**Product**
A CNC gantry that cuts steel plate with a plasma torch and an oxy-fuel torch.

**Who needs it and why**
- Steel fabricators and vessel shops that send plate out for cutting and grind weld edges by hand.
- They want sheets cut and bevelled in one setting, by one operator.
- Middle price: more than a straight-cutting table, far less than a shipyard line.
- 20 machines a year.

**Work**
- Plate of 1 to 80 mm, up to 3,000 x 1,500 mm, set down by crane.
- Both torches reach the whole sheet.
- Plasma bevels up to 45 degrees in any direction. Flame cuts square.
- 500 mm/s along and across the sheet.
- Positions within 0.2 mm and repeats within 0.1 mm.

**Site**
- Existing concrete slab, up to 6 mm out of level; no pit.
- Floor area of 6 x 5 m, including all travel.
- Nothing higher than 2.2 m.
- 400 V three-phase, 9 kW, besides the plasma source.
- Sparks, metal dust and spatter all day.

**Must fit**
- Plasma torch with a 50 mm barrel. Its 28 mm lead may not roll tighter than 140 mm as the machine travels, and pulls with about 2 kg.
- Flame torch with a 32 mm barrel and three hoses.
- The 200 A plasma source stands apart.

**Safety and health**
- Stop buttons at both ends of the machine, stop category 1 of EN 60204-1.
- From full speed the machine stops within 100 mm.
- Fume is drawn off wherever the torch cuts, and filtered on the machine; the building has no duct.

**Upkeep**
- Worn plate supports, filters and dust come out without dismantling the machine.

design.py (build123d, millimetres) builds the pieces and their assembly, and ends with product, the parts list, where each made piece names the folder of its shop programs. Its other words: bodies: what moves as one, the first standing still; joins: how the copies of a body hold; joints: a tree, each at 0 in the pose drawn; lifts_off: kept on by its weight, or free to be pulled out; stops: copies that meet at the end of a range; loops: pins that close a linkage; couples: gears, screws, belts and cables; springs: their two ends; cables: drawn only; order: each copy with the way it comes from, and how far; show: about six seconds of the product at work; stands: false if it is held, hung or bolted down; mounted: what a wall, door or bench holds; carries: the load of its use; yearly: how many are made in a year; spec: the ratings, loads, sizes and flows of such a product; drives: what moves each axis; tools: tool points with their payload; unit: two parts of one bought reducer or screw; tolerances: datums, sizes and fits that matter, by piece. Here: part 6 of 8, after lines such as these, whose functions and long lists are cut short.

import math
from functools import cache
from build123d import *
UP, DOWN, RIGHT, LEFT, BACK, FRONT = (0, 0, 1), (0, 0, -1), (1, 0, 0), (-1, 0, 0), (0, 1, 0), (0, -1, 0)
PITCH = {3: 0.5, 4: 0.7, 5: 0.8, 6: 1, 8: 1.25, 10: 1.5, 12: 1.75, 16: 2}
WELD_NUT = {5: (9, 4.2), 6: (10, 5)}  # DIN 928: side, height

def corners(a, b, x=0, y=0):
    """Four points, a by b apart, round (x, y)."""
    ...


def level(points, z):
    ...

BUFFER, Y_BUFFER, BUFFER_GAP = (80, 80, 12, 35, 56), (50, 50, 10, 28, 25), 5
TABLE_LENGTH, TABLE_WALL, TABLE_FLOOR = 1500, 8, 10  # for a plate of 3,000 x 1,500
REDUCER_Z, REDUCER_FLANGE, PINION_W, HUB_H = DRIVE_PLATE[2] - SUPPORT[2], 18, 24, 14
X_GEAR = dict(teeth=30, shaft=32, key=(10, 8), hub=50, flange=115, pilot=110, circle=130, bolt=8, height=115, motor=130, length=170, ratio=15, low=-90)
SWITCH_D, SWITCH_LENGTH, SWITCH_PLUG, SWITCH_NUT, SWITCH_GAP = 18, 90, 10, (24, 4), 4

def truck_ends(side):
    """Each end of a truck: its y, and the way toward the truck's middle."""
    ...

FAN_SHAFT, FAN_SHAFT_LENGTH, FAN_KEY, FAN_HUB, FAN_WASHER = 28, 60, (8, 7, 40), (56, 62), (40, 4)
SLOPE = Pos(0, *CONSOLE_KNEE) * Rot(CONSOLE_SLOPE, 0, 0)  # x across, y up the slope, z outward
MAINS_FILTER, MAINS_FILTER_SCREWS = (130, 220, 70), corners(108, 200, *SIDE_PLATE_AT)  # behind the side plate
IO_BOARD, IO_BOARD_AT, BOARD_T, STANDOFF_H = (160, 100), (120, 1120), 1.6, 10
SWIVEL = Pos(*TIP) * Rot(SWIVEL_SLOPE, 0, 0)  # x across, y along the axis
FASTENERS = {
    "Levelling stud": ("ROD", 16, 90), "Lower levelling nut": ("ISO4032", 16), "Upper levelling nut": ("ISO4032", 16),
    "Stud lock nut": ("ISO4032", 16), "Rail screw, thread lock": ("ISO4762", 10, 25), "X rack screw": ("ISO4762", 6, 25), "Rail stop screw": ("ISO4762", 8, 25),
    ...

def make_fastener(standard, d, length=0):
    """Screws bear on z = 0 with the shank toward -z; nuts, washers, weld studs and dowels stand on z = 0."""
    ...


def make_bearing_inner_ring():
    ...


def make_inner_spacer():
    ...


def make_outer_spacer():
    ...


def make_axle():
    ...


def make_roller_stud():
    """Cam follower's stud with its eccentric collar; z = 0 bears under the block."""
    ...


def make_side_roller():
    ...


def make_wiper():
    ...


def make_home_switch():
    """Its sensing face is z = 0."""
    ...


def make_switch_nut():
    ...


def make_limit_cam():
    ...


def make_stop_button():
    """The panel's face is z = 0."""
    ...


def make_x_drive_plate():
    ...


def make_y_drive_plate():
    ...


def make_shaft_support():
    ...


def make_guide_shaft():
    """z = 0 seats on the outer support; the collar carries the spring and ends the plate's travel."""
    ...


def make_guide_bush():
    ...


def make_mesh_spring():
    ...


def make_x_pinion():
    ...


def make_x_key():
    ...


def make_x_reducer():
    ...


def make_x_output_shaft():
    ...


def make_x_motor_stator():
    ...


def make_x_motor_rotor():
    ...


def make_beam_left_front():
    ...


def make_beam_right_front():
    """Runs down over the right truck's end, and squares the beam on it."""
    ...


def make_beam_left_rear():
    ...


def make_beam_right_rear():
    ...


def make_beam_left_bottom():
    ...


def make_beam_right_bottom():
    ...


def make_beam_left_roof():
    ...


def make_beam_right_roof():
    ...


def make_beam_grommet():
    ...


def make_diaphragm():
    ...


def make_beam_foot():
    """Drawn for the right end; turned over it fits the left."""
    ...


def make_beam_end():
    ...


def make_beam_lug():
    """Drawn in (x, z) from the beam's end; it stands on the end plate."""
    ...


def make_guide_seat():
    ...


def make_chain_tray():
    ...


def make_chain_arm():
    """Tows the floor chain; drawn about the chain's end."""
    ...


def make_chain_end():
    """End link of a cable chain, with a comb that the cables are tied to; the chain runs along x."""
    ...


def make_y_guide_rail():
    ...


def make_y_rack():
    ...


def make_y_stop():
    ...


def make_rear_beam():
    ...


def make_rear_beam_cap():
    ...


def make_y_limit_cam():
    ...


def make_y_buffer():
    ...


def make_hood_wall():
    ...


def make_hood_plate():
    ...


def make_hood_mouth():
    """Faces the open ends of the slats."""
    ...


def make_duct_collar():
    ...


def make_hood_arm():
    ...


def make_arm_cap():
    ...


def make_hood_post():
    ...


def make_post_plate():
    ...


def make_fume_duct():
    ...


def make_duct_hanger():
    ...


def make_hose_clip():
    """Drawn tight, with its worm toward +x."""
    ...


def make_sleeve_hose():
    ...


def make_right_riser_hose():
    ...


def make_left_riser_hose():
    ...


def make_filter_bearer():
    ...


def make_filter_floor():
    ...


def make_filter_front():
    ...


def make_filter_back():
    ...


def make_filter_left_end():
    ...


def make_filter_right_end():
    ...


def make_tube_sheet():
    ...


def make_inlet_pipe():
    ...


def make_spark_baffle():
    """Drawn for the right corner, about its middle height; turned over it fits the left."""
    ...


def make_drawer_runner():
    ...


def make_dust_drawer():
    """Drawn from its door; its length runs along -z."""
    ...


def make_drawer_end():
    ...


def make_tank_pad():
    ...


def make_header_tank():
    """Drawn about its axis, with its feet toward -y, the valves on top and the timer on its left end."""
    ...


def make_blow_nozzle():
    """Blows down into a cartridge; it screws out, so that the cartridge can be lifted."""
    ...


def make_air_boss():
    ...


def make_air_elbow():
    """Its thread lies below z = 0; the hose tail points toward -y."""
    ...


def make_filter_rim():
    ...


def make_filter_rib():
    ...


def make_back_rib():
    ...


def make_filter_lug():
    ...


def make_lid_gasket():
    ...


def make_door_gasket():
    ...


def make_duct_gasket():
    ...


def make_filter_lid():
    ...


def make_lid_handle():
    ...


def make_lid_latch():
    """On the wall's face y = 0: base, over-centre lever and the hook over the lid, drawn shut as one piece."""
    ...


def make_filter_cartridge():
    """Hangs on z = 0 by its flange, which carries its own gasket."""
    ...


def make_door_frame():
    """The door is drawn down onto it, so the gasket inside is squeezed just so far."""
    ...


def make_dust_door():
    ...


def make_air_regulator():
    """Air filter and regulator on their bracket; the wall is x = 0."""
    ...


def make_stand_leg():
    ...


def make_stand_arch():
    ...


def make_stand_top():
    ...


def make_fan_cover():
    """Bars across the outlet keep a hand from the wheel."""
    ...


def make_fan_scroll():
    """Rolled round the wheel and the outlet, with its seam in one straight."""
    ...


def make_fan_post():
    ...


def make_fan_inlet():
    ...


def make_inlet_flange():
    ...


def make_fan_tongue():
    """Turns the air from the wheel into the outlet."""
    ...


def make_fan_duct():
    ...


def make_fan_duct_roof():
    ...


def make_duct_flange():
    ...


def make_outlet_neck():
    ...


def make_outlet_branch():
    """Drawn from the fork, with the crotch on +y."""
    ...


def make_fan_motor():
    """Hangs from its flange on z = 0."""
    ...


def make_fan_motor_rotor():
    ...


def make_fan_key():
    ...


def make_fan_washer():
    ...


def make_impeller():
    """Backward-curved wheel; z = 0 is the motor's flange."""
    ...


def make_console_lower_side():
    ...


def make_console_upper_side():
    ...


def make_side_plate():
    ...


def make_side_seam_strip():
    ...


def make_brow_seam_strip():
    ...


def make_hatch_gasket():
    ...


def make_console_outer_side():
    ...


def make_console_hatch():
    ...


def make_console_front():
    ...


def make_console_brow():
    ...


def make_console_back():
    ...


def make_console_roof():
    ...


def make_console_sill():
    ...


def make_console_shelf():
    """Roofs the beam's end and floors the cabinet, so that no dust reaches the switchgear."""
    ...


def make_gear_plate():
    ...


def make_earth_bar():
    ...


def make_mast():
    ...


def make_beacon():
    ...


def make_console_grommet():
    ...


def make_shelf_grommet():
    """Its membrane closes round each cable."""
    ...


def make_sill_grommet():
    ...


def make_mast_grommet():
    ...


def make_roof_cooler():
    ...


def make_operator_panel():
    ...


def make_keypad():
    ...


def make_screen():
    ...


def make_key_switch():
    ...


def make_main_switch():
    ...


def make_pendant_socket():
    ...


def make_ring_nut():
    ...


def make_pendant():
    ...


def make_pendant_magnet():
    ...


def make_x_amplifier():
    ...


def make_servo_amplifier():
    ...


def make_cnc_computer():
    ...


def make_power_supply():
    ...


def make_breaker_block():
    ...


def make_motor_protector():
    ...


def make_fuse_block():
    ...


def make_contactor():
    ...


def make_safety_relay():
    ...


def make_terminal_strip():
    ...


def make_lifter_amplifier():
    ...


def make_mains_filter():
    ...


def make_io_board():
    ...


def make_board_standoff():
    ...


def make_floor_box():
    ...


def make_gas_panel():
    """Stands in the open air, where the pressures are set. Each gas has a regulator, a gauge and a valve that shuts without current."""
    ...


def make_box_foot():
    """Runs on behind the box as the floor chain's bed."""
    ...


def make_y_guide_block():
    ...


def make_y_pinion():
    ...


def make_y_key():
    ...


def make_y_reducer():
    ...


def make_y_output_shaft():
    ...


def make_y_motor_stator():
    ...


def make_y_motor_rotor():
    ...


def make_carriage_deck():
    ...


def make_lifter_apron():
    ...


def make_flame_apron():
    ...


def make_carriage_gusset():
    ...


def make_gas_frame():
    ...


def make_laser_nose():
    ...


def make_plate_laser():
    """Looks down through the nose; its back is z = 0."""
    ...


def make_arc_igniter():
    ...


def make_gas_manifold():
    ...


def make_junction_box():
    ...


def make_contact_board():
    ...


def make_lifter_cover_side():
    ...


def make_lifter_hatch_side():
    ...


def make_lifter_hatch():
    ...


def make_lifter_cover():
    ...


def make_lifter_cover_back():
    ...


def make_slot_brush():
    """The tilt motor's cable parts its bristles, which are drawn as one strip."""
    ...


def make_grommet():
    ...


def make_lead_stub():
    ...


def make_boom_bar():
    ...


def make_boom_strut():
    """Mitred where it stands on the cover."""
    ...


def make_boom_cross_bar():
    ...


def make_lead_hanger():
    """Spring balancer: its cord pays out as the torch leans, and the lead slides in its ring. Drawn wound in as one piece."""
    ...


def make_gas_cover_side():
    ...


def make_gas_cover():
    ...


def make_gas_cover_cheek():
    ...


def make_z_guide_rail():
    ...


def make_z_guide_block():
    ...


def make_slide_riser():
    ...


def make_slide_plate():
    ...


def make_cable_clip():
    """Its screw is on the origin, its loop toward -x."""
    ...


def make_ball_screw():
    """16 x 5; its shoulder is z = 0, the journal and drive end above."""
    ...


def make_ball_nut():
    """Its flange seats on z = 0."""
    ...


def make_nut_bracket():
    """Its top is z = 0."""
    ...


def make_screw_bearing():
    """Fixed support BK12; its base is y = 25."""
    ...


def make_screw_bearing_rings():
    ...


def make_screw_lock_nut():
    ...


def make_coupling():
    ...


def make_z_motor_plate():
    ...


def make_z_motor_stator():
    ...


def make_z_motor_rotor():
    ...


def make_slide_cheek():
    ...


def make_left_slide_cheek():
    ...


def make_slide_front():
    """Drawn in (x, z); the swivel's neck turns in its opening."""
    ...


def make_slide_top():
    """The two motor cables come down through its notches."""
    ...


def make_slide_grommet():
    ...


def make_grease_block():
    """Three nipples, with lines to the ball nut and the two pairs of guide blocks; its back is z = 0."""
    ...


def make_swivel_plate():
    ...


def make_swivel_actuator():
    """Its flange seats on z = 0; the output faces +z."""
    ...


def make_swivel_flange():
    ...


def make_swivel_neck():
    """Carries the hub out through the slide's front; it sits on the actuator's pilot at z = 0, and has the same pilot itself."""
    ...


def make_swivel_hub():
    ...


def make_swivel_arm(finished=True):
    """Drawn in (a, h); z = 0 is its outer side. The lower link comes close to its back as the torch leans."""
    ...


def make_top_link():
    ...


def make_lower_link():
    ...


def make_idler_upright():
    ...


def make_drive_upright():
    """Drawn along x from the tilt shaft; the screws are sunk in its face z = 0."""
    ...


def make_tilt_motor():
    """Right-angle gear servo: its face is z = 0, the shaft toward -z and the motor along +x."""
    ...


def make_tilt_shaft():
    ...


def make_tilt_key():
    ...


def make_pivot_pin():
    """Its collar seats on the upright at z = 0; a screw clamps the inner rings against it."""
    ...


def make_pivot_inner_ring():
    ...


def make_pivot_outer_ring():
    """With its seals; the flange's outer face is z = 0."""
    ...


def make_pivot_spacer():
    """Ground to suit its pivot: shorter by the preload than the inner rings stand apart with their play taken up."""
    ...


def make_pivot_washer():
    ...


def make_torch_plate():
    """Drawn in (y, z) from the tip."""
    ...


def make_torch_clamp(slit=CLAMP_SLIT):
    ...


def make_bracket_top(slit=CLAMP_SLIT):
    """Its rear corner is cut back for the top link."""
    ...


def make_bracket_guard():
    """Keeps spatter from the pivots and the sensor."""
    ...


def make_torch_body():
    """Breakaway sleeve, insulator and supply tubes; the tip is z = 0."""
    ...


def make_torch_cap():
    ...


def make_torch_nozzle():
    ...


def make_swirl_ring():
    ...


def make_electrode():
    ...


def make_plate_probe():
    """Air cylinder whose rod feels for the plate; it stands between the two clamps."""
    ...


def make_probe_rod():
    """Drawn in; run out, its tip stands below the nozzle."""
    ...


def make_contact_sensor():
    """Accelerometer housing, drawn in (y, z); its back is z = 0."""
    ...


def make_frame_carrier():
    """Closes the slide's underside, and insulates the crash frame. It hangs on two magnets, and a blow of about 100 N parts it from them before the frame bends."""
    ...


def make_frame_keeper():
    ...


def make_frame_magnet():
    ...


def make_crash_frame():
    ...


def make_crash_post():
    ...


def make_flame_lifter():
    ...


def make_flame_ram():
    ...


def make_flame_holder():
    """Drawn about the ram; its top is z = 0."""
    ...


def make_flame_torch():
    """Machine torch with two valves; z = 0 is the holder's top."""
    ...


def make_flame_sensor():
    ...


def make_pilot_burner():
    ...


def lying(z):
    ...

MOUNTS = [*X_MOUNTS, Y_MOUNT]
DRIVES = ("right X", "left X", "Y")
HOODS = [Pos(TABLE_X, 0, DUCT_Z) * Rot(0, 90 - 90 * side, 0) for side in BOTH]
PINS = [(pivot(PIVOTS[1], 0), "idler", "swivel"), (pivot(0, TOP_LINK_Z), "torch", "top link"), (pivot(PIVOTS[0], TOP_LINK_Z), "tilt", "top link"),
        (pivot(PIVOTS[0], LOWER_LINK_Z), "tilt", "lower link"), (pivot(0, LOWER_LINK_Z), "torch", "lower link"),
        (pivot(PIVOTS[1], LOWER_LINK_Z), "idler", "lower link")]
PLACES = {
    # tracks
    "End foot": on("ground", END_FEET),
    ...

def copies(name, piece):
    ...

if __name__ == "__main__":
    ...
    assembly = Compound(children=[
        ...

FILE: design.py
        *copies("Bearing inner ring", make_bearing_inner_ring()),  # Bearing inner ring
        *copies("Inner spacer", make_inner_spacer()),  # Inner spacer
        *copies("Outer spacer", make_outer_spacer()),  # Outer spacer
        *copies("Axle", make_axle()),  # Axle
        *copies("Axle keeper screw, thread lock", make_fastener(*FASTENERS["Axle keeper screw, thread lock"])),  # Axle keeper screw, thread lock
        *copies("Roller stud", make_roller_stud()),  # Roller stud
        *copies("Side roller", make_side_roller()),  # Side roller
        *copies("Roller nut", make_fastener(*FASTENERS["Roller nut"])),  # Roller nut
        *copies("Wiper", make_wiper()),  # Wiper
        *copies("Wiper screw", make_fastener(*FASTENERS["Wiper screw"])),  # Wiper screw
        *copies("Home switch", make_home_switch()),  # Home switch
        *copies("Switch nut", make_switch_nut()),  # Switch nut
        *copies("Limit cam", make_limit_cam()),  # Limit cam
        *copies("Y limit cam", make_y_limit_cam()),  # Y limit cam
        *copies("Shaft support", make_shaft_support()),  # Shaft support
        *copies("Support screw", make_fastener(*FASTENERS["Support screw"])),  # Support screw
        *copies("Mesh screw", make_fastener(*FASTENERS["Mesh screw"])),  # Mesh screw
        *copies("Mesh lock nut", make_fastener(*FASTENERS["Mesh lock nut"])),  # Mesh lock nut
        *copies("Guide shaft", make_guide_shaft()),  # Guide shaft
        *copies("Mesh spring", make_mesh_spring()),  # Mesh spring
        *copies("Guide bush", make_guide_bush()),  # Guide bush
        *copies("X drive plate", make_x_drive_plate()),  # X drive plate
        *copies("X reducer", make_x_reducer()),  # X reducer
        *copies("X reducer screw", make_fastener(*FASTENERS["X reducer screw"])),  # X reducer screw
        *copies("X motor stator", make_x_motor_stator()),  # X motor stator
        *copies("X motor rotor", make_x_motor_rotor()),  # X motor rotor
        *copies("X output shaft", make_x_output_shaft()),  # X output shaft
        *copies("X key", make_x_key()),  # X key
        *copies("X pinion", make_x_pinion()),  # X pinion
        *copies("X pinion set screw", make_fastener(*FASTENERS["X pinion set screw"])),  # X pinion set screw
        *copies("Beam left bottom", make_beam_left_bottom()),  # Beam left bottom
        *copies("Beam right bottom", make_beam_right_bottom()),  # Beam right bottom
        *copies("Beam foot", make_beam_foot()),  # Beam foot
        *copies("Diaphragm", make_diaphragm()),  # Diaphragm
        *copies("Beam left front", make_beam_left_front()),  # Beam left front
        *copies("Beam right front", make_beam_right_front()),  # Beam right front
        *copies("Beam left rear", make_beam_left_rear()),  # Beam left rear
        *copies("Beam right rear", make_beam_right_rear()),  # Beam right rear
        *copies("Beam left roof", make_beam_left_roof()),  # Beam left roof
        *copies("Beam right roof", make_beam_right_roof()),  # Beam right roof
        *copies("Beam end", make_beam_end()),  # Beam end
        *copies("Beam lug", make_beam_lug()),  # Beam lug
        *copies("Guide seat", make_guide_seat()),  # Guide seat
        *copies("Datum pin", make_fastener(*FASTENERS["Datum pin"])),  # Datum pin
        *copies("Tray nut", make_fastener(*FASTENERS["Tray nut"])),  # Tray nut
        *copies("Chain tray", make_chain_tray()),  # Chain tray
        *copies("Beam grommet", make_beam_grommet()),  # Beam grommet
        *copies("Chain arm", make_chain_arm()),  # Chain arm
        *copies("Chain end", make_chain_end()),  # Chain end
        *copies("Chain screw", make_fastener(*FASTENERS["Chain screw"])),  # Chain screw
        *copies("Beam dowel", make_fastener(*FASTENERS["Beam dowel"])),  # Beam dowel
        *copies("Beam bolt, thread lock", make_fastener(*FASTENERS["Beam bolt, thread lock"])),  # Beam bolt, thread lock
        *copies("Y guide rail", make_y_guide_rail()),  # Y guide rail
        *copies("Y guide screw", make_fastener(*FASTENERS["Y guide screw"])),  # Y guide screw
        *copies("Y rack", make_y_rack()),  # Y rack
        *copies("Y rack screw", make_fastener(*FASTENERS["Y rack screw"])),  # Y rack screw
        *copies("Y stop", make_y_stop()),  # Y stop
        *copies("Y stop screw", make_fastener(*FASTENERS["Y stop screw"])),  # Y stop screw
        *copies("Y buffer", make_y_buffer()),  # Y buffer
        *copies("Rear beam", make_rear_beam()),  # Rear beam
        *copies("Rear beam cap", make_rear_beam_cap()),  # Rear beam cap
        *copies("Rear beam screw, thread lock", make_fastener(*FASTENERS["Rear beam screw, thread lock"])),  # Rear beam screw, thread lock
        *copies("Hood wall", make_hood_wall()),  # Hood wall
        *copies("Hood plate", make_hood_plate()),  # Hood plate
        *copies("Hood mouth", make_hood_mouth()),  # Hood mouth
        *copies("Duct collar", make_duct_collar()),  # Duct collar
        *copies("Hood arm", make_hood_arm()),  # Hood arm
        *copies("Arm cap", make_arm_cap()),  # Arm cap
        *copies("Hood post", make_hood_post()),  # Hood post
        *copies("Post plate", make_post_plate()),  # Post plate
        *copies("Post screw", make_fastener(*FASTENERS["Post screw"])),  # Post screw
        *copies("Sleeve hose", make_sleeve_hose()),  # Sleeve hose

        *copies("Fume duct", make_fume_duct()),  # Fume duct
        *copies("Duct hanger", make_duct_hanger()),  # Duct hanger
        *copies("Hanger screw, thread lock", make_fastener(*FASTENERS["Hanger screw, thread lock"])),  # Hanger screw, thread lock
        *copies("Right riser hose", make_right_riser_hose()),  # Right riser hose
        *copies("Left riser hose", make_left_riser_hose()),  # Left riser hose
        *copies("Hose clip", make_hose_clip()),  # Hose clip
        *copies("Filter bearer", make_filter_bearer()),  # Filter bearer
        *copies("Regulator stud", make_fastener(*FASTENERS["Regulator stud"])),  # Regulator stud
        *copies("Filter floor", make_filter_floor()),  # Filter floor
        *copies("Filter front", make_filter_front()),  # Filter front
        *copies("Filter back", make_filter_back()),  # Filter back
        *copies("Filter left end", make_filter_left_end()),  # Filter left end
        *copies("Filter right end", make_filter_right_end()),  # Filter right end
        *copies("Tube sheet", make_tube_sheet()),  # Tube sheet
        *copies("Inlet pipe", make_inlet_pipe()),  # Inlet pipe
        *copies("Spark baffle", make_spark_baffle()),  # Spark baffle
        *copies("Drawer runner", make_drawer_runner()),  # Drawer runner
        *copies("Blow nozzle", make_blow_nozzle()),  # Blow nozzle
        *copies("Air boss", make_air_boss()),  # Air boss
        *copies("Air elbow", make_air_elbow()),  # Air elbow
        *copies("Filter rim", make_filter_rim()),  # Filter rim
        *copies("Filter rib", make_filter_rib()),  # Filter rib
        *copies("Back rib", make_back_rib()),  # Back rib
        *copies("Tank pad", make_tank_pad()),  # Tank pad
        *copies("Header tank", make_header_tank()),  # Header tank
        *copies("Tank screw, thread lock", make_fastener(*FASTENERS["Tank screw, thread lock"])),  # Tank screw, thread lock
        *copies("Filter lug", make_filter_lug()),  # Filter lug
        *copies("Filter washer", make_fastener(*FASTENERS["Filter washer"])),  # Filter washer
        *copies("Filter screw, thread lock", make_fastener(*FASTENERS["Filter screw, thread lock"])),  # Filter screw, thread lock
        *copies("Filter cartridge", make_filter_cartridge()),  # Filter cartridge
        *copies("Cartridge screw, thread lock", make_fastener(*FASTENERS["Cartridge screw, thread lock"])),  # Cartridge screw, thread lock
        *copies("Lid gasket", make_lid_gasket()),  # Lid gasket
        *copies("Duct gasket", make_duct_gasket()),  # Duct gasket
        *copies("Filter lid", make_filter_lid()),  # Filter lid
        *copies("Lid handle", make_lid_handle()),  # Lid handle
        *copies("Lid latch", make_lid_latch()),  # Lid latch
        *copies("Latch screw, thread lock", make_fastener(*FASTENERS["Latch screw, thread lock"])),  # Latch screw, thread lock
        *copies("Door frame", make_door_frame()),  # Door frame
        *copies("Door gasket", make_door_gasket()),  # Door gasket
        *copies("Dust door", make_dust_door()),  # Dust door
        *copies("Dust drawer", make_dust_drawer()),  # Dust drawer
        *copies("Drawer end", make_drawer_end()),  # Drawer end
        *copies("Door screw", make_fastener(*FASTENERS["Door screw"])),  # Door screw
        *copies("Air regulator", make_air_regulator()),  # Air regulator
        *copies("Regulator nut", make_fastener(*FASTENERS["Regulator nut"])),  # Regulator nut
        *copies("Stand leg", make_stand_leg()),  # Stand leg
        *copies("Stand arch", make_stand_arch()),  # Stand arch
        *copies("Stand top", make_stand_top()),  # Stand top
        *copies("Fan scroll", make_fan_scroll()),  # Fan scroll
        *copies("Fan post", make_fan_post()),  # Fan post
        *copies("Fan tongue", make_fan_tongue()),  # Fan tongue
        *copies("Fan motor", make_fan_motor()),  # Fan motor
        *copies("Fan motor rotor", make_fan_motor_rotor()),  # Fan motor rotor
        *copies("Fan motor screw", make_fastener(*FASTENERS["Fan motor screw"])),  # Fan motor screw
        *copies("Impeller", make_impeller()),  # Impeller
        *copies("Fan key", make_fan_key()),  # Fan key
        *copies("Fan washer", make_fan_washer()),  # Fan washer
        *copies("Impeller screw, thread lock", make_fastener(*FASTENERS["Impeller screw, thread lock"])),  # Impeller screw, thread lock
        *copies("Fan cover", make_fan_cover()),  # Fan cover
        *copies("Inlet flange", make_inlet_flange()),  # Inlet flange
        *copies("Inlet screw, thread lock", make_fastener(*FASTENERS["Inlet screw, thread lock"])),  # Inlet screw, thread lock
        *copies("Fan inlet", make_fan_inlet()),  # Fan inlet
        *copies("Fan duct", make_fan_duct()),  # Fan duct
        *copies("Fan duct roof", make_fan_duct_roof()),  # Fan duct roof
        *copies("Duct flange", make_duct_flange()),  # Duct flange
        *copies("Outlet neck", make_outlet_neck()),  # Outlet neck
        *copies("Outlet branch", make_outlet_branch()),  # Outlet branch
        *copies("Fan cover screw, thread lock", make_fastener(*FASTENERS["Fan cover screw, thread lock"])),  # Fan cover screw, thread lock
        *copies("Hatch nut", make_fastener(*FASTENERS["Hatch nut"])),  # Hatch nut
        *copies("Cooler nut", make_fastener(*FASTENERS["Cooler nut"])),  # Cooler nut
        *copies("Panel nut", make_fastener(*FASTENERS["Panel nut"])),  # Panel nut
        *copies("Console lower side", make_console_lower_side()),  # Console lower side
        *copies("Console upper side", make_console_upper_side()),  # Console upper side
        *copies("Console outer side", make_console_outer_side()),  # Console outer side
        *copies("Console front", make_console_front()),  # Console front
        *copies("Console brow", make_console_brow()),  # Console brow
        *copies("Console back", make_console_back()),  # Console back
        *copies("Console roof", make_console_roof()),  # Console roof
        *copies("Console sill", make_console_sill()),  # Console sill
        *copies("Console shelf", make_console_shelf()),  # Console shelf
        *copies("Side seam strip", make_side_seam_strip()),  # Side seam strip
        *copies("Brow seam strip", make_brow_seam_strip()),  # Brow seam strip
        *copies("Gear plate", make_gear_plate()),  # Gear plate
        *copies("Mast", make_mast()),  # Mast
        *copies("Beacon", make_beacon()),  # Beacon
        *copies("Beacon set screw", make_fastener(*FASTENERS["Beacon set screw"])),  # Beacon set screw
        *copies("Mast grommet", make_mast_grommet()),  # Mast grommet
        *copies("Console grommet", make_console_grommet()),  # Console grommet
        *copies("Shelf grommet", make_shelf_grommet()),  # Shelf grommet
        *copies("Sill grommet", make_sill_grommet()),  # Sill grommet
        *copies("Earth bar", make_earth_bar()),  # Earth bar
        *copies("Earth bar screw", make_fastener(*FASTENERS["Earth bar screw"])),  # Earth bar screw
        *copies("Mains filter", make_mains_filter()),  # Mains filter
        *copies("Side plate", make_side_plate()),  # Side plate
        *copies("Mains filter screw", make_fastener(*FASTENERS["Mains filter screw"])),  # Mains filter screw
        *copies("X amplifier", make_x_amplifier()),  # X amplifier
        *copies("Servo amplifier", make_servo_amplifier()),  # Servo amplifier
        *copies("CNC computer", make_cnc_computer()),  # CNC computer
        *copies("Power supply", make_power_supply()),  # Power supply
        *copies("Breaker block", make_breaker_block()),  # Breaker block
        *copies("Motor protector", make_motor_protector()),  # Motor protector
        *copies("Fuse block", make_fuse_block()),  # Fuse block
        *copies("Contactor", make_contactor()),  # Contactor
        *copies("Safety relay", make_safety_relay()),  # Safety relay
        *copies("Terminal strip", make_terminal_strip()),  # Terminal strip
        *copies("Lifter amplifier", make_lifter_amplifier()),  # Lifter amplifier
        *copies("Switchgear screw, nylon patch", make_fastener(*FASTENERS["Switchgear screw, nylon patch"])),  # Switchgear screw, nylon patch
        *copies("IO board", make_io_board()),  # IO board
        *copies("Board standoff", make_board_standoff()),  # Board standoff
        *copies("Board screw", make_fastener(*FASTENERS["Board screw"])),  # Board screw
        *copies("Operator panel", make_operator_panel()),  # Operator panel
        *copies("Keypad", make_keypad()),  # Keypad
        *copies("Screen", make_screen()),  # Screen
        *copies("Keypad screw", make_fastener(*FASTENERS["Keypad screw"])),  # Keypad screw
        *copies("Panel screw", make_fastener(*FASTENERS["Panel screw"])),  # Panel screw
        *copies("Stop button", make_stop_button()),  # Stop button
        *copies("Key switch", make_key_switch()),  # Key switch
        *copies("Pendant socket", make_pendant_socket()),  # Pendant socket
        *copies("Main switch", make_main_switch()),  # Main switch
        *copies("Ring nut", make_ring_nut()),  # Ring nut
        *copies("Pendant", make_pendant()),  # Pendant
        *copies("Pendant magnet", make_pendant_magnet()),  # Pendant magnet
        *copies("Roof cooler", make_roof_cooler()),  # Roof cooler
        *copies("Cooler screw, thread lock", make_fastener(*FASTENERS["Cooler screw, thread lock"])),  # Cooler screw, thread lock
        *copies("Sill screw, thread lock", make_fastener(*FASTENERS["Sill screw, thread lock"])),  # Sill screw, thread lock
        *copies("Console screw, thread lock", make_fastener(*FASTENERS["Console screw, thread lock"])),  # Console screw, thread lock
        *copies("Hatch gasket", make_hatch_gasket()),  # Hatch gasket
        *copies("Console hatch", make_console_hatch()),  # Console hatch
        *copies("Hatch stud", make_fastener(*FASTENERS["Hatch stud"])),  # Hatch stud
        *copies("Hatch earth nut", make_fastener(*FASTENERS["Hatch earth nut"])),  # Hatch earth nut
        *copies("Hatch screw", make_fastener(*FASTENERS["Hatch screw"])),  # Hatch screw
        *copies("Box foot", make_box_foot()),  # Box foot
        *copies("Floor box", make_floor_box()),  # Floor box
        *copies("Gas panel", make_gas_panel()),  # Gas panel
        *copies("Floor box screw, thread lock", make_fastener(*FASTENERS["Floor box screw, thread lock"])),  # Floor box screw, thread lock
        *copies("Y guide block", make_y_guide_block()),  # Y guide block
        *copies("Carriage deck", make_carriage_deck()),  # Carriage deck
        *copies("Y block screw", make_fastener(*FASTENERS["Y block screw"])),  # Y block screw
        *copies("Lifter apron", make_lifter_apron()),  # Lifter apron
        *copies("Flame apron", make_flame_apron()),  # Flame apron
        *copies("Carriage gusset", make_carriage_gusset()),  # Carriage gusset
        *copies("Gas frame", make_gas_frame()),  # Gas frame
        *copies("Laser nose", make_laser_nose()),  # Laser nose
        *copies("Plate laser", make_plate_laser()),  # Plate laser
        *copies("Laser screw, thread lock", make_fastener(*FASTENERS["Laser screw, thread lock"])),  # Laser screw, thread lock
        *copies("Y drive plate", make_y_drive_plate()),  # Y drive plate
        *copies("Y reducer", make_y_reducer()),  # Y reducer
        *copies("Y reducer screw", make_fastener(*FASTENERS["Y reducer screw"])),  # Y reducer screw
        *copies("Y motor stator", make_y_motor_stator()),  # Y motor stator
        *copies("Y motor rotor", make_y_motor_rotor()),  # Y motor rotor
        *copies("Y output shaft", make_y_output_shaft()),  # Y output shaft
        *copies("Y key", make_y_key()),  # Y key
        *copies("Y pinion", make_y_pinion()),  # Y pinion
        *copies("Y pinion set screw", make_fastener(*FASTENERS["Y pinion set screw"])),  # Y pinion set screw
        *copies("Arc igniter", make_arc_igniter()),  # Arc igniter
        *copies("Gas manifold", make_gas_manifold()),  # Gas manifold
        *copies("Junction box", make_junction_box()),  # Junction box
        *copies("Deck screw, nylon patch", make_fastener(*FASTENERS["Deck screw, nylon patch"])),  # Deck screw, nylon patch
        *copies("Contact board", make_contact_board()),  # Contact board
        *copies("Z guide rail", make_z_guide_rail()),  # Z guide rail
        *copies("Z guide screw", make_fastener(*FASTENERS["Z guide screw"])),  # Z guide screw
        *copies("Z stop screw", make_fastener(*FASTENERS["Z stop screw"])),  # Z stop screw
        *copies("Z guide block", make_z_guide_block()),  # Z guide block
        *copies("Slide riser", make_slide_riser()),  # Slide riser
        *copies("Slide plate", make_slide_plate()),  # Slide plate
        *copies("Z block screw", make_fastener(*FASTENERS["Z block screw"])),  # Z block screw
        *copies("Cable clip", make_cable_clip()),  # Cable clip
        *copies("Cable clip screw", make_fastener(*FASTENERS["Cable clip screw"])),  # Cable clip screw
        *copies("Nut bracket", make_nut_bracket()),  # Nut bracket
        *copies("Nut bracket screw", make_fastener(*FASTENERS["Nut bracket screw"])),  # Nut bracket screw
        *copies("Ball nut", make_ball_nut()),  # Ball nut
        *copies("Ball nut screw", make_fastener(*FASTENERS["Ball nut screw"])),  # Ball nut screw
        *copies("Ball screw", make_ball_screw()),  # Ball screw
        *copies("Screw bearing", make_screw_bearing()),  # Screw bearing
        *copies("Screw bearing rings", make_screw_bearing_rings()),  # Screw bearing rings
        *copies("Screw lock nut", make_screw_lock_nut()),  # Screw lock nut
        *copies("Screw bearing screw", make_fastener(*FASTENERS["Screw bearing screw"])),  # Screw bearing screw
        *copies("Coupling", make_coupling()),  # Coupling
        *copies("Coupling set screw", make_fastener(*FASTENERS["Coupling set screw"])),  # Coupling set screw
        *copies("Z motor plate", make_z_motor_plate()),  # Z motor plate
        *copies("Z motor plate screw", make_fastener(*FASTENERS["Z motor plate screw"])),  # Z motor plate screw
        *copies("Z motor stator", make_z_motor_stator()),  # Z motor stator
        *copies("Z motor rotor", make_z_motor_rotor()),  # Z motor rotor
        *copies("Z motor screw", make_fastener(*FASTENERS["Z motor screw"])),  # Z motor screw
        *copies("Slide cheek", make_slide_cheek()),  # Slide cheek
        *copies("Left slide cheek", make_left_slide_cheek()),  # Left slide cheek
        *copies("Cheek screw", make_fastener(*FASTENERS["Cheek screw"])),  # Cheek screw
        *copies("Cheek dowel", make_fastener(*FASTENERS["Cheek dowel"])),  # Cheek dowel
        *copies("Grease block", make_grease_block()),  # Grease block
        *copies("Grease block screw", make_fastener(*FASTENERS["Grease block screw"])),  # Grease block screw
        *copies("Swivel plate", make_swivel_plate()),  # Swivel plate
        *copies("Swivel actuator", make_swivel_actuator()),  # Swivel actuator
        *copies("Swivel flange", make_swivel_flange()),  # Swivel flange
        *copies("Actuator screw", make_fastener(*FASTENERS["Actuator screw"])),  # Actuator screw
        *copies("Slide front", make_slide_front()),  # Slide front
        *copies("Slide top", make_slide_top()),  # Slide top
        *copies("Slide screw, thread lock", make_fastener(*FASTENERS["Slide screw, thread lock"])),  # Slide screw, thread lock
        *copies("Slide grommet", make_slide_grommet()),  # Slide grommet
        *copies("Swivel neck", make_swivel_neck()),  # Swivel neck
        *copies("Swivel hub", make_swivel_hub()),  # Swivel hub
        *copies("Hub screw", make_fastener(*FASTENERS["Hub screw"])),  # Hub screw
        *copies("Swivel arm", make_swivel_arm()),  # Swivel arm
        *copies("Arm screw", make_fastener(*FASTENERS["Arm screw"])),  # Arm screw
        *copies("Arm dowel", make_fastener(*FASTENERS["Arm dowel"])),  # Arm dowel
        *copies("Drive upright", make_drive_upright()),  # Drive upright
        *copies("Tilt motor", make_tilt_motor()),  # Tilt motor
        *copies("Tilt shaft", make_tilt_shaft()),  # Tilt shaft
        *copies("Tilt key", make_tilt_key()),  # Tilt key
        *copies("Tilt motor screw", make_fastener(*FASTENERS["Tilt motor screw"])),  # Tilt motor screw
        *copies("Tilt set screw", make_fastener(*FASTENERS["Tilt set screw"])),  # Tilt set screw
        *copies("Idler upright", make_idler_upright()),  # Idler upright
        *copies("Top link", make_top_link()),  # Top link
        *copies("Lower link", make_lower_link()),  # Lower link
        *copies("Pivot pin", make_pivot_pin()),  # Pivot pin
        *copies("Pivot inner ring", make_pivot_inner_ring()),  # Pivot inner ring
        *copies("Pivot outer ring", make_pivot_outer_ring()),  # Pivot outer ring
        *copies("Pivot spacer", make_pivot_spacer()),  # Pivot spacer
        *copies("Pivot washer", make_pivot_washer()),  # Pivot washer
        *copies("Pivot screw", make_fastener(*FASTENERS["Pivot screw"])),  # Pivot screw
        *copies("Torch plate", make_torch_plate()),  # Torch plate
        *copies("Torch clamp", make_torch_clamp()),  # Torch clamp
        *copies("Bracket top", make_bracket_top()),  # Bracket top
        *copies("Bracket screw", make_fastener(*FASTENERS["Bracket screw"])),  # Bracket screw
        *copies("Bracket guard", make_bracket_guard()),  # Bracket guard
        *copies("Guard screw, thread lock", make_fastener(*FASTENERS["Guard screw, thread lock"])),  # Guard screw, thread lock
        *copies("Clamp screw", make_fastener(*FASTENERS["Clamp screw"])),  # Clamp screw
        *copies("Torch body", make_torch_body()),  # Torch body
        *copies("Torch cap", make_torch_cap()),  # Torch cap
        *copies("Torch nozzle", make_torch_nozzle()),  # Torch nozzle
        *copies("Swirl ring", make_swirl_ring()),  # Swirl ring
        *copies("Electrode", make_electrode()),  # Electrode
        *copies("Plate probe", make_plate_probe()),  # Plate probe
        *copies("Probe rod", make_probe_rod()),  # Probe rod
        *copies("Contact sensor", make_contact_sensor()),  # Contact sensor
        *copies("Sensor screw", make_fastener(*FASTENERS["Sensor screw"])),  # Sensor screw
        *copies("Frame keeper", make_frame_keeper()),  # Frame keeper
        *copies("Carrier screw", make_fastener(*FASTENERS["Carrier screw"])),  # Carrier screw
        *copies("Frame carrier", make_frame_carrier()),  # Frame carrier
        *copies("Frame magnet", make_frame_magnet()),  # Frame magnet
        *copies("Crash frame", make_crash_frame()),  # Crash frame
        *copies("Crash post", make_crash_post()),  # Crash post
        *copies("Frame washer", make_fastener(*FASTENERS["Frame washer"])),  # Frame washer
        *copies("Lower frame nut", make_fastener(*FASTENERS["Lower frame nut"])),  # Lower frame nut
        *copies("Upper frame nut", make_fastener(*FASTENERS["Upper frame nut"])),  # Upper frame nut
        *copies("Flame lifter", make_flame_lifter()),  # Flame lifter
        *copies("Flame ram", make_flame_ram()),  # Flame ram
        *copies("Lifter screw", make_fastener(*FASTENERS["Lifter screw"])),  # Lifter screw
        *copies("Flame holder", make_flame_holder()),  # Flame holder
        *copies("Ram screw", make_fastener(*FASTENERS["Ram screw"])),  # Ram screw
        *copies("Flame torch", make_flame_torch()),  # Flame torch
        *copies("Flame sensor", make_flame_sensor()),  # Flame sensor
        *copies("Pilot burner", make_pilot_burner()),  # Pilot burner
        *copies("Holder set screw", make_fastener(*FASTENERS["Holder set screw"])),  # Holder set screw
        *copies("Lifter cover", make_lifter_cover()),  # Lifter cover
        *copies("Lifter cover side", make_lifter_cover_side()),  # Lifter cover side
        *copies("Lifter hatch side", make_lifter_hatch_side()),  # Lifter hatch side
        *copies("Lifter hatch nut", make_fastener(*FASTENERS["Lifter hatch nut"])),  # Lifter hatch nut
        *copies("Lifter hatch", make_lifter_hatch()),  # Lifter hatch
        *copies("Lifter hatch screw, thread lock", make_fastener(*FASTENERS["Lifter hatch screw, thread lock"])),  # Lifter hatch screw, thread lock
        *copies("Lifter cover back", make_lifter_cover_back()),  # Lifter cover back
        *copies("Lead stub", make_lead_stub()),  # Lead stub
        *copies("Boom bar", make_boom_bar()),  # Boom bar
        *copies("Boom strut", make_boom_strut()),  # Boom strut
        *copies("Boom cross bar", make_boom_cross_bar()),  # Boom cross bar
        *copies("Lead hanger", make_lead_hanger()),  # Lead hanger
        *copies("Slot brush", make_slot_brush()),  # Slot brush
        *copies("Brush screw", make_fastener(*FASTENERS["Brush screw"])),  # Brush screw
        *copies("Brush nut", make_fastener(*FASTENERS["Brush nut"])),  # Brush nut
        *copies("Cover screw, thread lock", make_fastener(*FASTENERS["Cover screw, thread lock"])),  # Cover screw, thread lock
        *copies("Gas cover", make_gas_cover()),  # Gas cover
        *copies("Gas cover side", make_gas_cover_side()),  # Gas cover side
        *copies("Gas cover cheek", make_gas_cover_cheek()),  # Gas cover cheek
        *copies("Grommet", make_grommet()),  # Grommet
        *copies("Gas cover screw, thread lock", make_fastener(*FASTENERS["Gas cover screw, thread lock"])),  # Gas cover screw, thread lock
    ])


# ---------------------------------------------------------------- product

S235, C45, ALUMINIUM = "mild steel S235", "steel C45", "aluminium 6061-T6"
RED, CREAM, YELLOW, BROWN = "#e8440c paint", "#e8d69c paint", "#e6b400 paint", "#80603f paint"
BLACK, STEEL, ZINC = "black paint", "ground steel", "zinc steel"


def made(material, finish, *names, **more):
    return {name: {"folder": name.lower().replace(" ", "_").replace("-", "_"), "material": material, "finish": finish, **more} for name in names}


def bought(what, material, finish, grams, threads=(), **more):
    return {"bought": what, "material": material, "finish": finish, "grams": grams, **({"threads": list(threads)} if threads else {}), **more}


def thread(points, way, d, depth, male=False, pitch=None):
    return [{"male": male, "d": d, "pitch": pitch or PITCH[d], "from": list(p), "to": list(Vector(p) + Vector(way) * depth)} for p in points]


def catalogue(standard, d, length=0):
    foot = [(0, 0, 0)]
    if standard == "ISO13918":
        return bought(f"weld stud M{d} x {length}, ISO 13918 PT, steel 4.8, copper plated", S235, "copper plated steel", round(d * d * length / 190, 1),
                      thread([(0, 0, 2)], UP, d, length - 2, True))
    if standard == "DIN6923":
        return bought(f"serrated flange nut M{d}, class 8, zinc plated, DIN 6923", "steel", ZINC, round(d ** 3 / 60, 1), thread(foot, UP, d, d))
    if standard == "DIN928":
        return bought(f"square weld nut M{d}, DIN 928", S235, CREAM, round(d ** 3 / 70, 1), thread(foot, UP, d, WELD_NUT[d][1]))
    return {"bought": f"{standard} {'' if standard == 'ISO2338' else 'M'}{d}{f'x{length}' if length else ''}"}


def every(*pieces):
    return [f"{piece}-{n + 1}" for piece in pieces for n in range(len(PLACES[piece]))]


def some(piece, *numbers):
    return [f"{piece}-{n}" for n in numbers]


def share(piece, k, parts=2):
    """The k-th of several equal shares of a piece's copies."""
    count = len(PLACES[piece]) // parts
    return every(piece)[k * count:(k + 1) * count]


def place_of(copy):
    piece, _, number = copy.rpartition("-")
    return PLACES[piece][int(number) - 1][1]


def spot(frame, *point):
    return [round(v, 3) for v in (frame * Pos(*point)).position]


def aim(frame, way=UP):
    return [round(b - a, 5) for a, b in zip(frame.position, (frame * Pos(*way)).position)]


def listed(copies):
    """Copies from a piece's name, a copy's name or a list of copies."""
    if isinstance(copies, str):
        return every(copies) if copies in PLACES else [copies]
    return list(copies)


def joined(kind, first, second):
    """Each of the first to each of the second."""
    return [[a, b, kind] for a in listed(first) for b in listed(second)]


def paired(kind, first, second):
    """Each of the first to its own one of the second."""
    first, second = listed(first), listed(second)
    return [[a, second[k * len(second) // len(first)], kind] for k, a in enumerate(first)]


def put(copies, way=None, travel=400):
    return [{"put": listed(copies), **({"from": list(way), "travel": travel} if way else {})}]


def moved(copies, *path):
    return [{"put": listed(copies), "path": [list(move) for move in path]}]


def singly(copies, way, travel=400):
    return [step for copy in listed(copies) for step in put(copy, way, travel)]


def screwed(copies, travel=None):
    """Screws, nuts, pins and bushes come along their own axes."""
    ways = {}
    for copy in listed(copies):
        ways.setdefault(tuple(aim(place_of(copy))), []).append(copy)
    length = FASTENERS.get(listed(copies)[0].rpartition("-")[0], (30,))[-1]
    return [step for way, names in ways.items() for step in put(names, way, travel or length + 25)]


def group(name, *steps):
    return [{"group": name, "steps": [step for part in steps for step in part]}]


def hinge(name, parent, frame, way=UP, **more):
    return {"name": name, "type": "hinge", "on": parent, "moves": name, "at": spot(frame, 0, 0, 0), "axis": aim(frame, way), **more}


def laid(radius, *corners):
    """Straight runs with rounded corners, as points and directions."""
    corners = [Vector(p) for p in corners]
    corners = [corners[0], *[b for a, b in zip(corners, corners[1:]) if (b - a).length > 1]]
    ways = [(b - a).normalized() for a, b in zip(corners, corners[1:])]
    points = [(corners[0], ways[0])]
    for corner, before, after in zip(corners[1:], ways, ways[1:]):
        setback = radius * math.tan(math.radians(before.get_angle(after)) / 2)
        points += [(corner - before * setback, before), (corner + after * setback, after)]
    points.append((corners[-1], ways[-1]))
    return [points[0], *[b for a, b in zip(points, points[1:]) if (b[0] - a[0]).length > 2]]


def cable(d, finish, *stretches):
    """Each stretch is a body and its points; a point may be followed by the cable's direction there."""
    points = [(body, p) for body, *run in stretches for p in run]
    places = [Vector(p[0] if len(p) == 2 else p) for _, p in points]
    through = []
    for k, (body, p) in enumerate(points):
        before, after = places[max(k - 1, 0)], places[min(k + 1, len(places) - 1)]
        way = Vector(p[1]) if len(p) == 2 else after - before
        through.append([body, [round(v, 1) for v in places[k]], [round(v, 3) for v in way.normalized()]])
    return {"d": d, "finish": finish, "through": through}


RACK = "spur rack module 2, 20 degrees, grade 7, hardened, 24 x 24"
PINION = "spur pinion module 2, 20 degrees, grade 7, hardened, keyed hub"
SIDES = ("right", "left")


def earth_steps(*numbers, travel=None):
    return [*screwed(some("Earth washer", *numbers), travel), *screwed(some("Earth stud", *numbers), travel)]


X_SERVO = "AC servo motor 1.5 kW 400 V, 4.8 N m, 3000 rpm, absolute encoder, 24 V spring brake 8 N m, with planetary reducer 15:1"
Y_GUIDE = "profile rail and carriage 30, flanged, 4500 long, 38.7 kN"
FOLLOWER = "cam follower KRE 32 with eccentric collar, M12 x 1.5"


def pinion_threads(gear):
    return thread([(gear["hub"] / 2, 0, PINION_W + HUB_H / 2)], LEFT, 6, (gear["hub"] - gear["shaft"]) / 2)


def block_threads(guide):
    return thread(level(corners(*guide["holes"]), guide["top"]), DOWN, guide["tap"], guide["flange"])


def drive_steps(k, axis):
    """A sprung drive, built aside: k counts the drives, axis names its pieces."""
    own = lambda piece: share(f"{axis} {piece}", k) if axis == "X" else every(f"{axis} {piece}")
    mine, mount = lambda piece: share(piece, k, 3), MOUNTS[k]
    inner, outer = mine("Shaft support")
    return [
        *group(f"{DRIVES[k]} gearmotor", put(own("reducer") + own("output shaft") + own("motor stator") + own("motor rotor")), screwed(own("key")),
               put(own("pinion"), DOWN, 60), screwed(own("pinion set screw"))),
        *group(f"{DRIVES[k]} sled", put(own("drive plate")), screwed(mine("Guide bush")), put(f"@{DRIVES[k]} gearmotor", UP, 150),
               *[moved(screw, (0, 0, 3 + FASTENERS[f"{axis} reducer screw"][2]),
                       place_of(screw).position - (mount * lying(REDUCER_Z + REDUCER_FLANGE)).position)
                 for screw in own("reducer screw")]),
        *group(f"{DRIVES[k]} mesh screw", put(mine("Mesh screw")), put(mine("Mesh lock nut"), aim(mount, RIGHT), 50)),
        *group(f"{DRIVES[k]} mesh stop", put(inner), put(f"@{DRIVES[k]} mesh screw", aim(mount, LEFT), 50)),
        *group(f"{DRIVES[k]} drive", put(outer), screwed(mine("Guide shaft"), 60), screwed(mine("Mesh spring"), 240),
               put(f"@{DRIVES[k]} sled", aim(mount, LEFT), 260), put(f"@{DRIVES[k]} mesh stop", aim(mount, LEFT), 60))]


def wheel_steps(k):
    rings = lambda n: some("Bearing inner ring", n) + some("Bearing outer ring", n)
    return group(f"wheel {k}", put(f"Wheel-{k}"), put(rings(k), LEFT, 40), put(f"Inner spacer-{k}", RIGHT, 60), put(rings(k + 4), RIGHT, 40))


def bearing_pairs(*pins):
    """Into a link: a bearing from each side, and the spacer between them."""
    rings = lambda k: [f"Pivot {ring} ring-{n + k * len(PINS)}" for n in pins for ring in ("inner", "outer")]
    return [*put(rings(0), RIGHT, 30), *put(some("Pivot spacer", *pins), LEFT, 40), *put(rings(1), LEFT, 30)]


def pivot_pins(*pins):
    return put(some("Pivot pin", *pins), LEFT, 40)


def pivot_screws(*pins):
    return [*screwed(some("Pivot washer", *pins), 20), *screwed(some("Pivot screw", *pins))]


def chain_end_steps(k, way):
    return [put(f"Chain end-{k}", way, 100), screwed(share("Chain screw", k - 1, 4))]


def truck_steps(k, name):
    wheels, side = (2 * k + 1, 2 * k + 2), name.capitalize()
    walls, shelf = every(f"{side} inner wall", f"{side} outer wall"), every(f"{side} drive shelf")
    steps = [put(f"{side} truck top"), put(walls, DOWN), put(every(f"{side} end plate", f"{side} bulkhead"), DOWN), put(share("Wheel cheek", k), DOWN),
             put(shelf, DOWN), put(share("Striker", k), DOWN)]
    if k:
        steps += [earth_steps(4), screwed("Truck plug, thread lock"), put("Chain arm", LEFT), put("Roller block", DOWN), *chain_end_steps(2, DOWN)]
        steps += [*[put([f"Roller stud-{n}", f"Side roller-{n}"], DOWN, 80) for n in range(1, 5)],
                  *[moved(share("Roller nut", n), (0, 0, 15), (0, 42 * way, 0), (0, 0, -90)) for n, (_, way) in enumerate(truck_ends(-1))]]
    steps += [put(f"@wheel {n}", DOWN, 250) for n in wheels]
    steps += [put(share("Outer spacer", k), DOWN, 120), put(share("Axle", k), LEFT, 110 + 270 * k),
              screwed(share("Axle keeper screw, thread lock", k), 110 + 270 * k), put(f"@{DRIVES[k]} drive", DOWN, 450), screwed(share("Support screw", k, 3)),
              put(f"Home switch-{k + 1}", DOWN, 120), screwed(f"Switch nut-{k + 1}", 80), put(share("Motor cover", k), UP),
              screwed(share("Motor cover screw, thread lock", k))]
    return [*[step for n in wheels for step in wheel_steps(n)], *drive_steps(k, "X"), *group(f"{name} truck", *steps), *put(f"@{name} truck", UP)]


BEAM_FRONTS, BEAM_REARS = every("Beam right front", "Beam left front"), every("Beam right rear", "Beam left rear")
BEAM_BOTTOMS, BEAM_ROOFS = every("Beam right bottom", "Beam left bottom"), every("Beam right roof", "Beam left roof")
FAN_MOTOR = "three-phase fan motor IEC 100 B5, 3 kW, 400 V, 2900 rpm"
BUSHING = thread([(0, 0, 0)], DOWN, 22, 13, True, 1.5)
FILTER_WALLS = every("Filter front", "Filter back", "Filter left end", "Filter right end")
CONSOLE_SIDES = every("Console lower side", "Console outer side")
PANEL_OUT = aim(SLOPE)


def hood_steps(k, side):
    own = lambda piece: share(piece, k)
    return [*group(f"{side} hood", put(own("Hood wall")), put(f"Duct collar-{k + 1}", BACK), put(own("Hood plate"), aim(HOODS[k], RIGHT)),
                   put(own("Hood mouth"), aim(HOODS[k], LEFT)), put(own("Hood arm"), UP), put(own("Arm cap"), UP), put(own("Hood post"), UP),
                   put(own("Post plate"), UP), put(own("Sleeve hose"), BACK)),
            *put(f"@{side} hood", FRONT, 1400), *screwed(own("Post screw"), 140),
            *group(f"{side} duct", put(own("Fume duct")), put(own("Duct hanger"), BACK, 700)), *put(f"@{side} duct", BACK, 1400),
            *screwed(own("Hanger screw, thread lock"))]

Y_SERVO = "AC servo motor 750 W, 2.4 N m, 3000 rpm, absolute encoder, 24 V spring brake 2.5 N m, with planetary reducer 10:1"
Z_SERVO = "AC servo motor 400 W, 1.27 N m, 3000 rpm, absolute encoder, 24 V brake 1.3 N m"
Z_GUIDE = "profile rail and carriage 20, flanged, 500 long, medium preload"
BALL_SCREW = "ground ball screw 16 x 5 with flanged nut, thread 320"
SCREW_SUPPORT = "fixed screw support BK12 with angular contact bearings"
SWIVEL_SERVO = "strain wave servo actuator size 17, 100:1, 24 N m, crossed roller bearing, absolute encoder, brake 0.3 N m"
TILT_SERVO = "right-angle servo gearmotor 100 W, planetary 50:1, 14 N m, absolute encoder, brake 0.32 N m"
PLASMA_TORCH = "precision plasma torch 200 A, water cooled, with sprung breakaway sleeve"
PIVOT_BALL_BEARING = "flanged deep groove ball bearing F6901-2RS, 12 x 24 x 6"
PLATE_PROBE = "plate probe, double-acting air cylinder 16 x 100 with reed switch"
FLAME_LIFTER = "torch lifter, 250 stroke, lead screw, 24 V DC motor, limit switches and position potentiometer"
TORCH_PARTS = every("Torch body", "Torch cap", "Torch nozzle", "Swirl ring", "Electrode")
AXIS_FRONT, AXIS_BACK = aim(SWIVEL, FRONT), aim(SWIVEL, BACK)

PIECES = {
    **{name: catalogue(*size) for name, size in FASTENERS.items()},
    **made(S235, YELLOW, "End foot", "Mid foot", "Saddle", "Bearer", "Bearer brace", "Bearer cap", "Run-out bearer", "Buffer block"),
    **made(C45, STEEL, "Running rail"),
    **made("structural steel S355", ZINC, "Rail stop"),
    "Earth washer": bought("toothed lock washer M8, DIN 6798 A", "spring steel", ZINC, 1),
    "X rack": bought(f"{RACK} x 3000", C45, "dark grey steel", 12000),
    "Buffer": bought("cellular polyurethane crane buffer 80 x 80, stud M12, 400 J over 56", "polyurethane", "black rubber", 420,
                     thread([(0, 0, 0)], DOWN, *BUFFER[2:4], True)),
    **made(S235, BROWN, "Table long wall", "Table left wall", "Table right wall", "Table floor", "Slat comb", "Slat", "Work boss"),
    "Work lug": bought("compression cable lug 50 mm2 for M12, DIN 46235, tinned", "copper", "tin", 45),
    "Drain cock": bought("drain ball valve M20 x 1.5, butterfly handle", "brass", "nickel", 190, thread([(0, 0, 0)], DOWN, 20, TABLE_WALL, True, 1.5)),
    "Work plate": bought("hot-rolled steel plate 2130 x 1000 x 15", "steel", "#aaa4b4 paint", 250800, prop=True),
    "Anchor bolt": bought("concrete screw anchor 16 x 130, flanged hexagon head", "steel", "blackened steel", 70),
    **made(S235, RED, "Right truck top", "Left truck top", "Right inner wall", "Right outer wall", "Left inner wall", "Left outer wall", "Right end plate",
           "Left end plate", "Right bulkhead", "Left bulkhead", "Wheel cheek", "Right drive shelf", "Left drive shelf", "Roller block", "Chain arm",
           "Motor cover", "Striker"),
    "Chain end": bought("end bracket with tie comb of a plastic cable chain, 170 wide inside", "PA6", "black plastic", 90),
    **made("alloy steel 42CrMo4", STEEL, "Wheel", "Axle", "Guide shaft"),
    **made("free-cutting steel 11SMnPb30", "blackened steel", "Inner spacer", "Outer spacer"),
    "Bearing inner ring": {"bought": "BEARING 6205"},
    "Bearing outer ring": {"bought": "BEARING 6205"},
    "Roller stud": bought(FOLLOWER, "bearing steel", STEEL, 50, thread([(0, 0, 25)], DOWN, 12, 13, True, 1.5)),
    "Side roller": bought(FOLLOWER, "bearing steel", STEEL, 55),
    **made(ALUMINIUM, "aluminium", "Wiper"),
    "Home switch": bought("inductive limit and home switch M18 x 1, flush, range 8, 24 V PNP, with plug", "brass", "nickel", 75,
                          thread([(0, 0, 0)], UP, SWITCH_D, SWITCH_LENGTH, True, 1)),
    "Switch nut": bought("sensor lock nut M18 x 1", "brass", "nickel", 8, thread([(0, 0, 0)], UP, SWITCH_D, SWITCH_NUT[1], pitch=1)),
    **made(S235, YELLOW, "Limit cam"),
    "Beam grommet": bought("edge grommet strip for 8 mm plate, 600 long", "rubber", "black rubber", 55, flexible=True),
    **made(C45, "blackened steel", "Shaft support", "X drive plate"),
    **made("spring steel", "blackened steel", "Mesh spring"),
    "Guide bush": bought("PTFE-lined plain bush, bore 16, outside 18, 20 long", "steel", "bronze", 8),
    "X reducer": bought(X_SERVO, "steel", "aluminium", 5500),
    "X output shaft": bought(X_SERVO, "steel", STEEL, 2500),
    "X motor stator": bought(X_SERVO, "aluminium", BLACK, 6700),
    "X motor rotor": bought(X_SERVO, "steel", STEEL, 2300),
    "X key": bought("parallel key DIN 6885 A 10 x 8 x 32", C45, STEEL, 19),
    "X pinion": bought(f"{PINION}, 30 teeth", C45, STEEL, 480, pinion_threads(X_GEAR)),
    **made(S235, RED, "Beam left bottom", "Beam right bottom", "Beam foot", "Diaphragm", "Beam left front", "Beam right front", "Beam left rear",
           "Beam right rear", "Beam left roof", "Beam right roof", "Beam end", "Guide seat", "Chain tray", "Rear beam", "Rear beam cap", "Y limit cam"),
    **made(S235, YELLOW, "Beam lug"),
    "Y guide rail": bought(Y_GUIDE, "bearing steel", STEEL, 20100),
    "Y rack": bought(f"{RACK} x 4000", C45, STEEL, 16000),
    **made(ALUMINIUM, "aluminium", "Y stop"),
    "Y buffer": bought("rubber buffer 50 x 50, one stud M10", "rubber NR", "black rubber", 160, thread([(0, 0, 0)], DOWN, *Y_BUFFER[2:4], True)),
    **made(S235, CREAM, "Hood wall", "Hood plate", "Hood mouth", "Duct collar", "Hood arm", "Arm cap", "Hood post", "Post plate", "Fume duct", "Duct hanger"),
    "Sleeve hose": bought("flexible fume hose 125, 175 long", "TPU", "light grey rubber", 250),
    "Right riser hose": bought("flexible fume hose 125, 1050 long", "TPU", "grey rubber", 1320),

    "Left riser hose": bought("flexible fume hose 125, 1500 long", "TPU", "grey rubber", 1920),
    "Hose clip": bought("worm-drive hose clip 120 to 140, band 12", "steel", ZINC, 42, flexible=True),
    **made(S235, CREAM, "Filter bearer", "Filter floor", "Filter front", "Filter back", "Filter left end", "Filter right end", "Tube sheet", "Inlet pipe",
           "Spark baffle", "Drawer runner", "Filter rim", "Filter rib", "Back rib", "Tank pad", "Filter lug", "Filter lid", "Lid handle", "Door frame",
           "Dust door", "Dust drawer", "Drawer end", "Air boss"),
    "Header tank": bought("pulse-jet header tank 140 x 2500, 33 l, 8 bar, with six G3/4 diaphragm valves, 24 V timer and drain", "aluminium", "aluminium", 26000),
    **made("stainless steel 304", "stainless steel", "Blow nozzle"),
    **made("foam", "black rubber", "Lid gasket", "Door gasket", "Duct gasket", "Hatch gasket"),  # closed-cell EPDM
    "Air elbow": bought("hose tail elbow M20 x 1.5 for 19 hose, thread sealant", "brass", "brass", 150, thread([(0, 0, 0)], DOWN, 20, 16, True, 1.5)),
    "Filter cartridge": bought("pleated filter cartridge 300 x 500, 10 m2, flame retardant, top loading, three-hole flange", "paper", "white", 5500),
    "Lid latch": bought("hook draw latch 90, two holes", "steel", ZINC, 70),
    "Air regulator": bought("air filter and regulator G1/2, on bracket", "aluminium", "aluminium", 800),
    **made(S235, CREAM, "Stand leg", "Stand arch", "Stand top", "Fan scroll", "Fan post", "Fan tongue", "Fan cover", "Inlet flange", "Fan inlet", "Fan duct",
           "Fan duct roof", "Duct flange"),
    "Fan motor": bought(FAN_MOTOR, "aluminium", "#e8cf70 paint", 19000),
    "Fan motor rotor": bought(FAN_MOTOR, "steel", STEEL, 7000, thread([(0, 0, FAN_SHAFT_LENGTH)], DOWN, 10, 22)),
    "Fan key": bought("parallel key DIN 6885 A 8 x 7 x 40", C45, STEEL, 17),
    "Fan washer": bought("shaft end disc 40 x 4, bore 11", "steel", ZINC, 36),
    "Impeller": bought("backward-curved fan impeller 400, balanced, bore 28 with keyway", "steel", ZINC, 6500),
    **made(S235, "#e8cf70 paint", "Outlet neck", "Outlet branch"),
    **made(S235, CREAM, "Console lower side", "Console upper side", "Console outer side", "Console front", "Console brow", "Console back", "Console roof",
           "Console sill", "Console shelf", "Gear plate", "Mast", "Console hatch", "Side plate", "Side seam strip", "Brow seam strip"),
    **made(S235, ZINC, "Earth bar"),
    **made("aluminium 5052-H32", "#1d3450 paint", "Operator panel"),
    **made("FR4", "green", "IO board"),
    "Beacon": bought("warning beacon 24 V 2 W, amber, pole mount", "PC", "orange plastic", 120, thread([(0, 22, -10)], FRONT, 5, 6.9)),
    "Console grommet": bought("rubber grommet for a 55 mm hole, 55 x 48, 3 mm panel", "rubber", "black rubber", 7, flexible=True),
    "Mast grommet": bought("rubber grommet for a 12 mm hole, 12 x 8, 3 mm panel", "rubber", "black rubber", 1.03, flexible=True),
    "Shelf grommet": bought("membrane cable entry grommet 340 x 130 for 3 mm sheet, IP54", "rubber", "black rubber", 140, flexible=True),
    "Sill grommet": bought("edge grommet strip for 6 mm plate, 410 long", "rubber", "black rubber", 20, flexible=True),
    "Mains filter": bought("three-phase mains filter 400 V 25 A", "steel", ZINC, 1500, thread(level(MAINS_FILTER_SCREWS, 0), DOWN, 6, 12)),
    "X amplifier": bought("servo amplifier 400 V 1.5 kW, 14 A peak, braking resistor, brake output, safe torque off", "PC", "dark grey plastic", 2100),
    "Servo amplifier": bought("servo amplifier 400 V 750 W, 8 A peak, braking resistor, brake output, safe torque off", "PC", "dark grey plastic", 1300),
    "CNC computer": bought("CNC computer 24 V 60 W with six-axis motion card and arc voltage input", "aluminium", "aluminium", 3200),
    "Power supply": bought("switching supply 400 V to 24 V, 15 A", "aluminium", "aluminium", 1100),
    "Breaker block": bought("block of circuit breakers 400 V, 25 A, 16 A and 6 A", "PA6", "light grey plastic", 1000),
    "Motor protector": bought("motor protection switch 400 V, 4 to 6.3 A, instant trip at 13 times", "PA6", "light grey plastic", 330),
    "Fuse block": bought("fuse block 24 V, eight ways, 2 to 6 A", "PA6", "grey plastic", 160),
    "Contactor": bought("contactor 400 V 25 A, 24 V coil", "PA6", "grey plastic", 450),
    "Safety relay": bought("two-channel safety relay 24 V, three instant contacts and two delayed by 0.5 s, 6 A", "PA6", "yellow plastic", 320),
    "Terminal strip": bought("terminal block row, 32 ways, 4 mm2", "PA6", "grey plastic", 400),
    "Lifter amplifier": bought("DC lifter amplifier 24 V 5 A with capacitive height input", "aluminium", BLACK, 250),
    "Board standoff": bought("brass board pillar M3, 10 high, male and female", "brass", "brass", 2,
                             thread([(0, 0, 0)], DOWN, 3, 6, True) + thread([(0, 0, STANDOFF_H)], DOWN, 3, 7)),
    "Keypad": bought("sealed machine keypad with touch pad, 5 V", "PC", "#d8dce4 plastic", 450),
    "Screen": bought("LCD screen 8.4 inch, 24 V 10 W", "glass", "black plastic", 700),
    "Stop button": bought("mushroom stop switch M22, latching, 2 NC", "PA6", "red plastic", 70, BUSHING),
    "Key switch": bought("drive enable key switch M22, 24 V", "PA6", "black plastic", 60, BUSHING),
    "Pendant socket": bought("pendant socket and plug M22, 12 poles", "PA6", "black plastic", 50, BUSHING),
    "Main switch": bought("main isolator 400 V 32 A, three poles, M22 mounting", "PA6", "red plastic", 180, BUSHING),
    "Ring nut": bought("fixing ring M22 x 1.5", "PA6", "grey plastic", 4, thread([(0, 0, 0)], UP, 22, 6, pitch=1.5)),
    "Pendant": bought("jog pendant with handwheel, 24 V", "ABS", "#4a6484 plastic", 450),
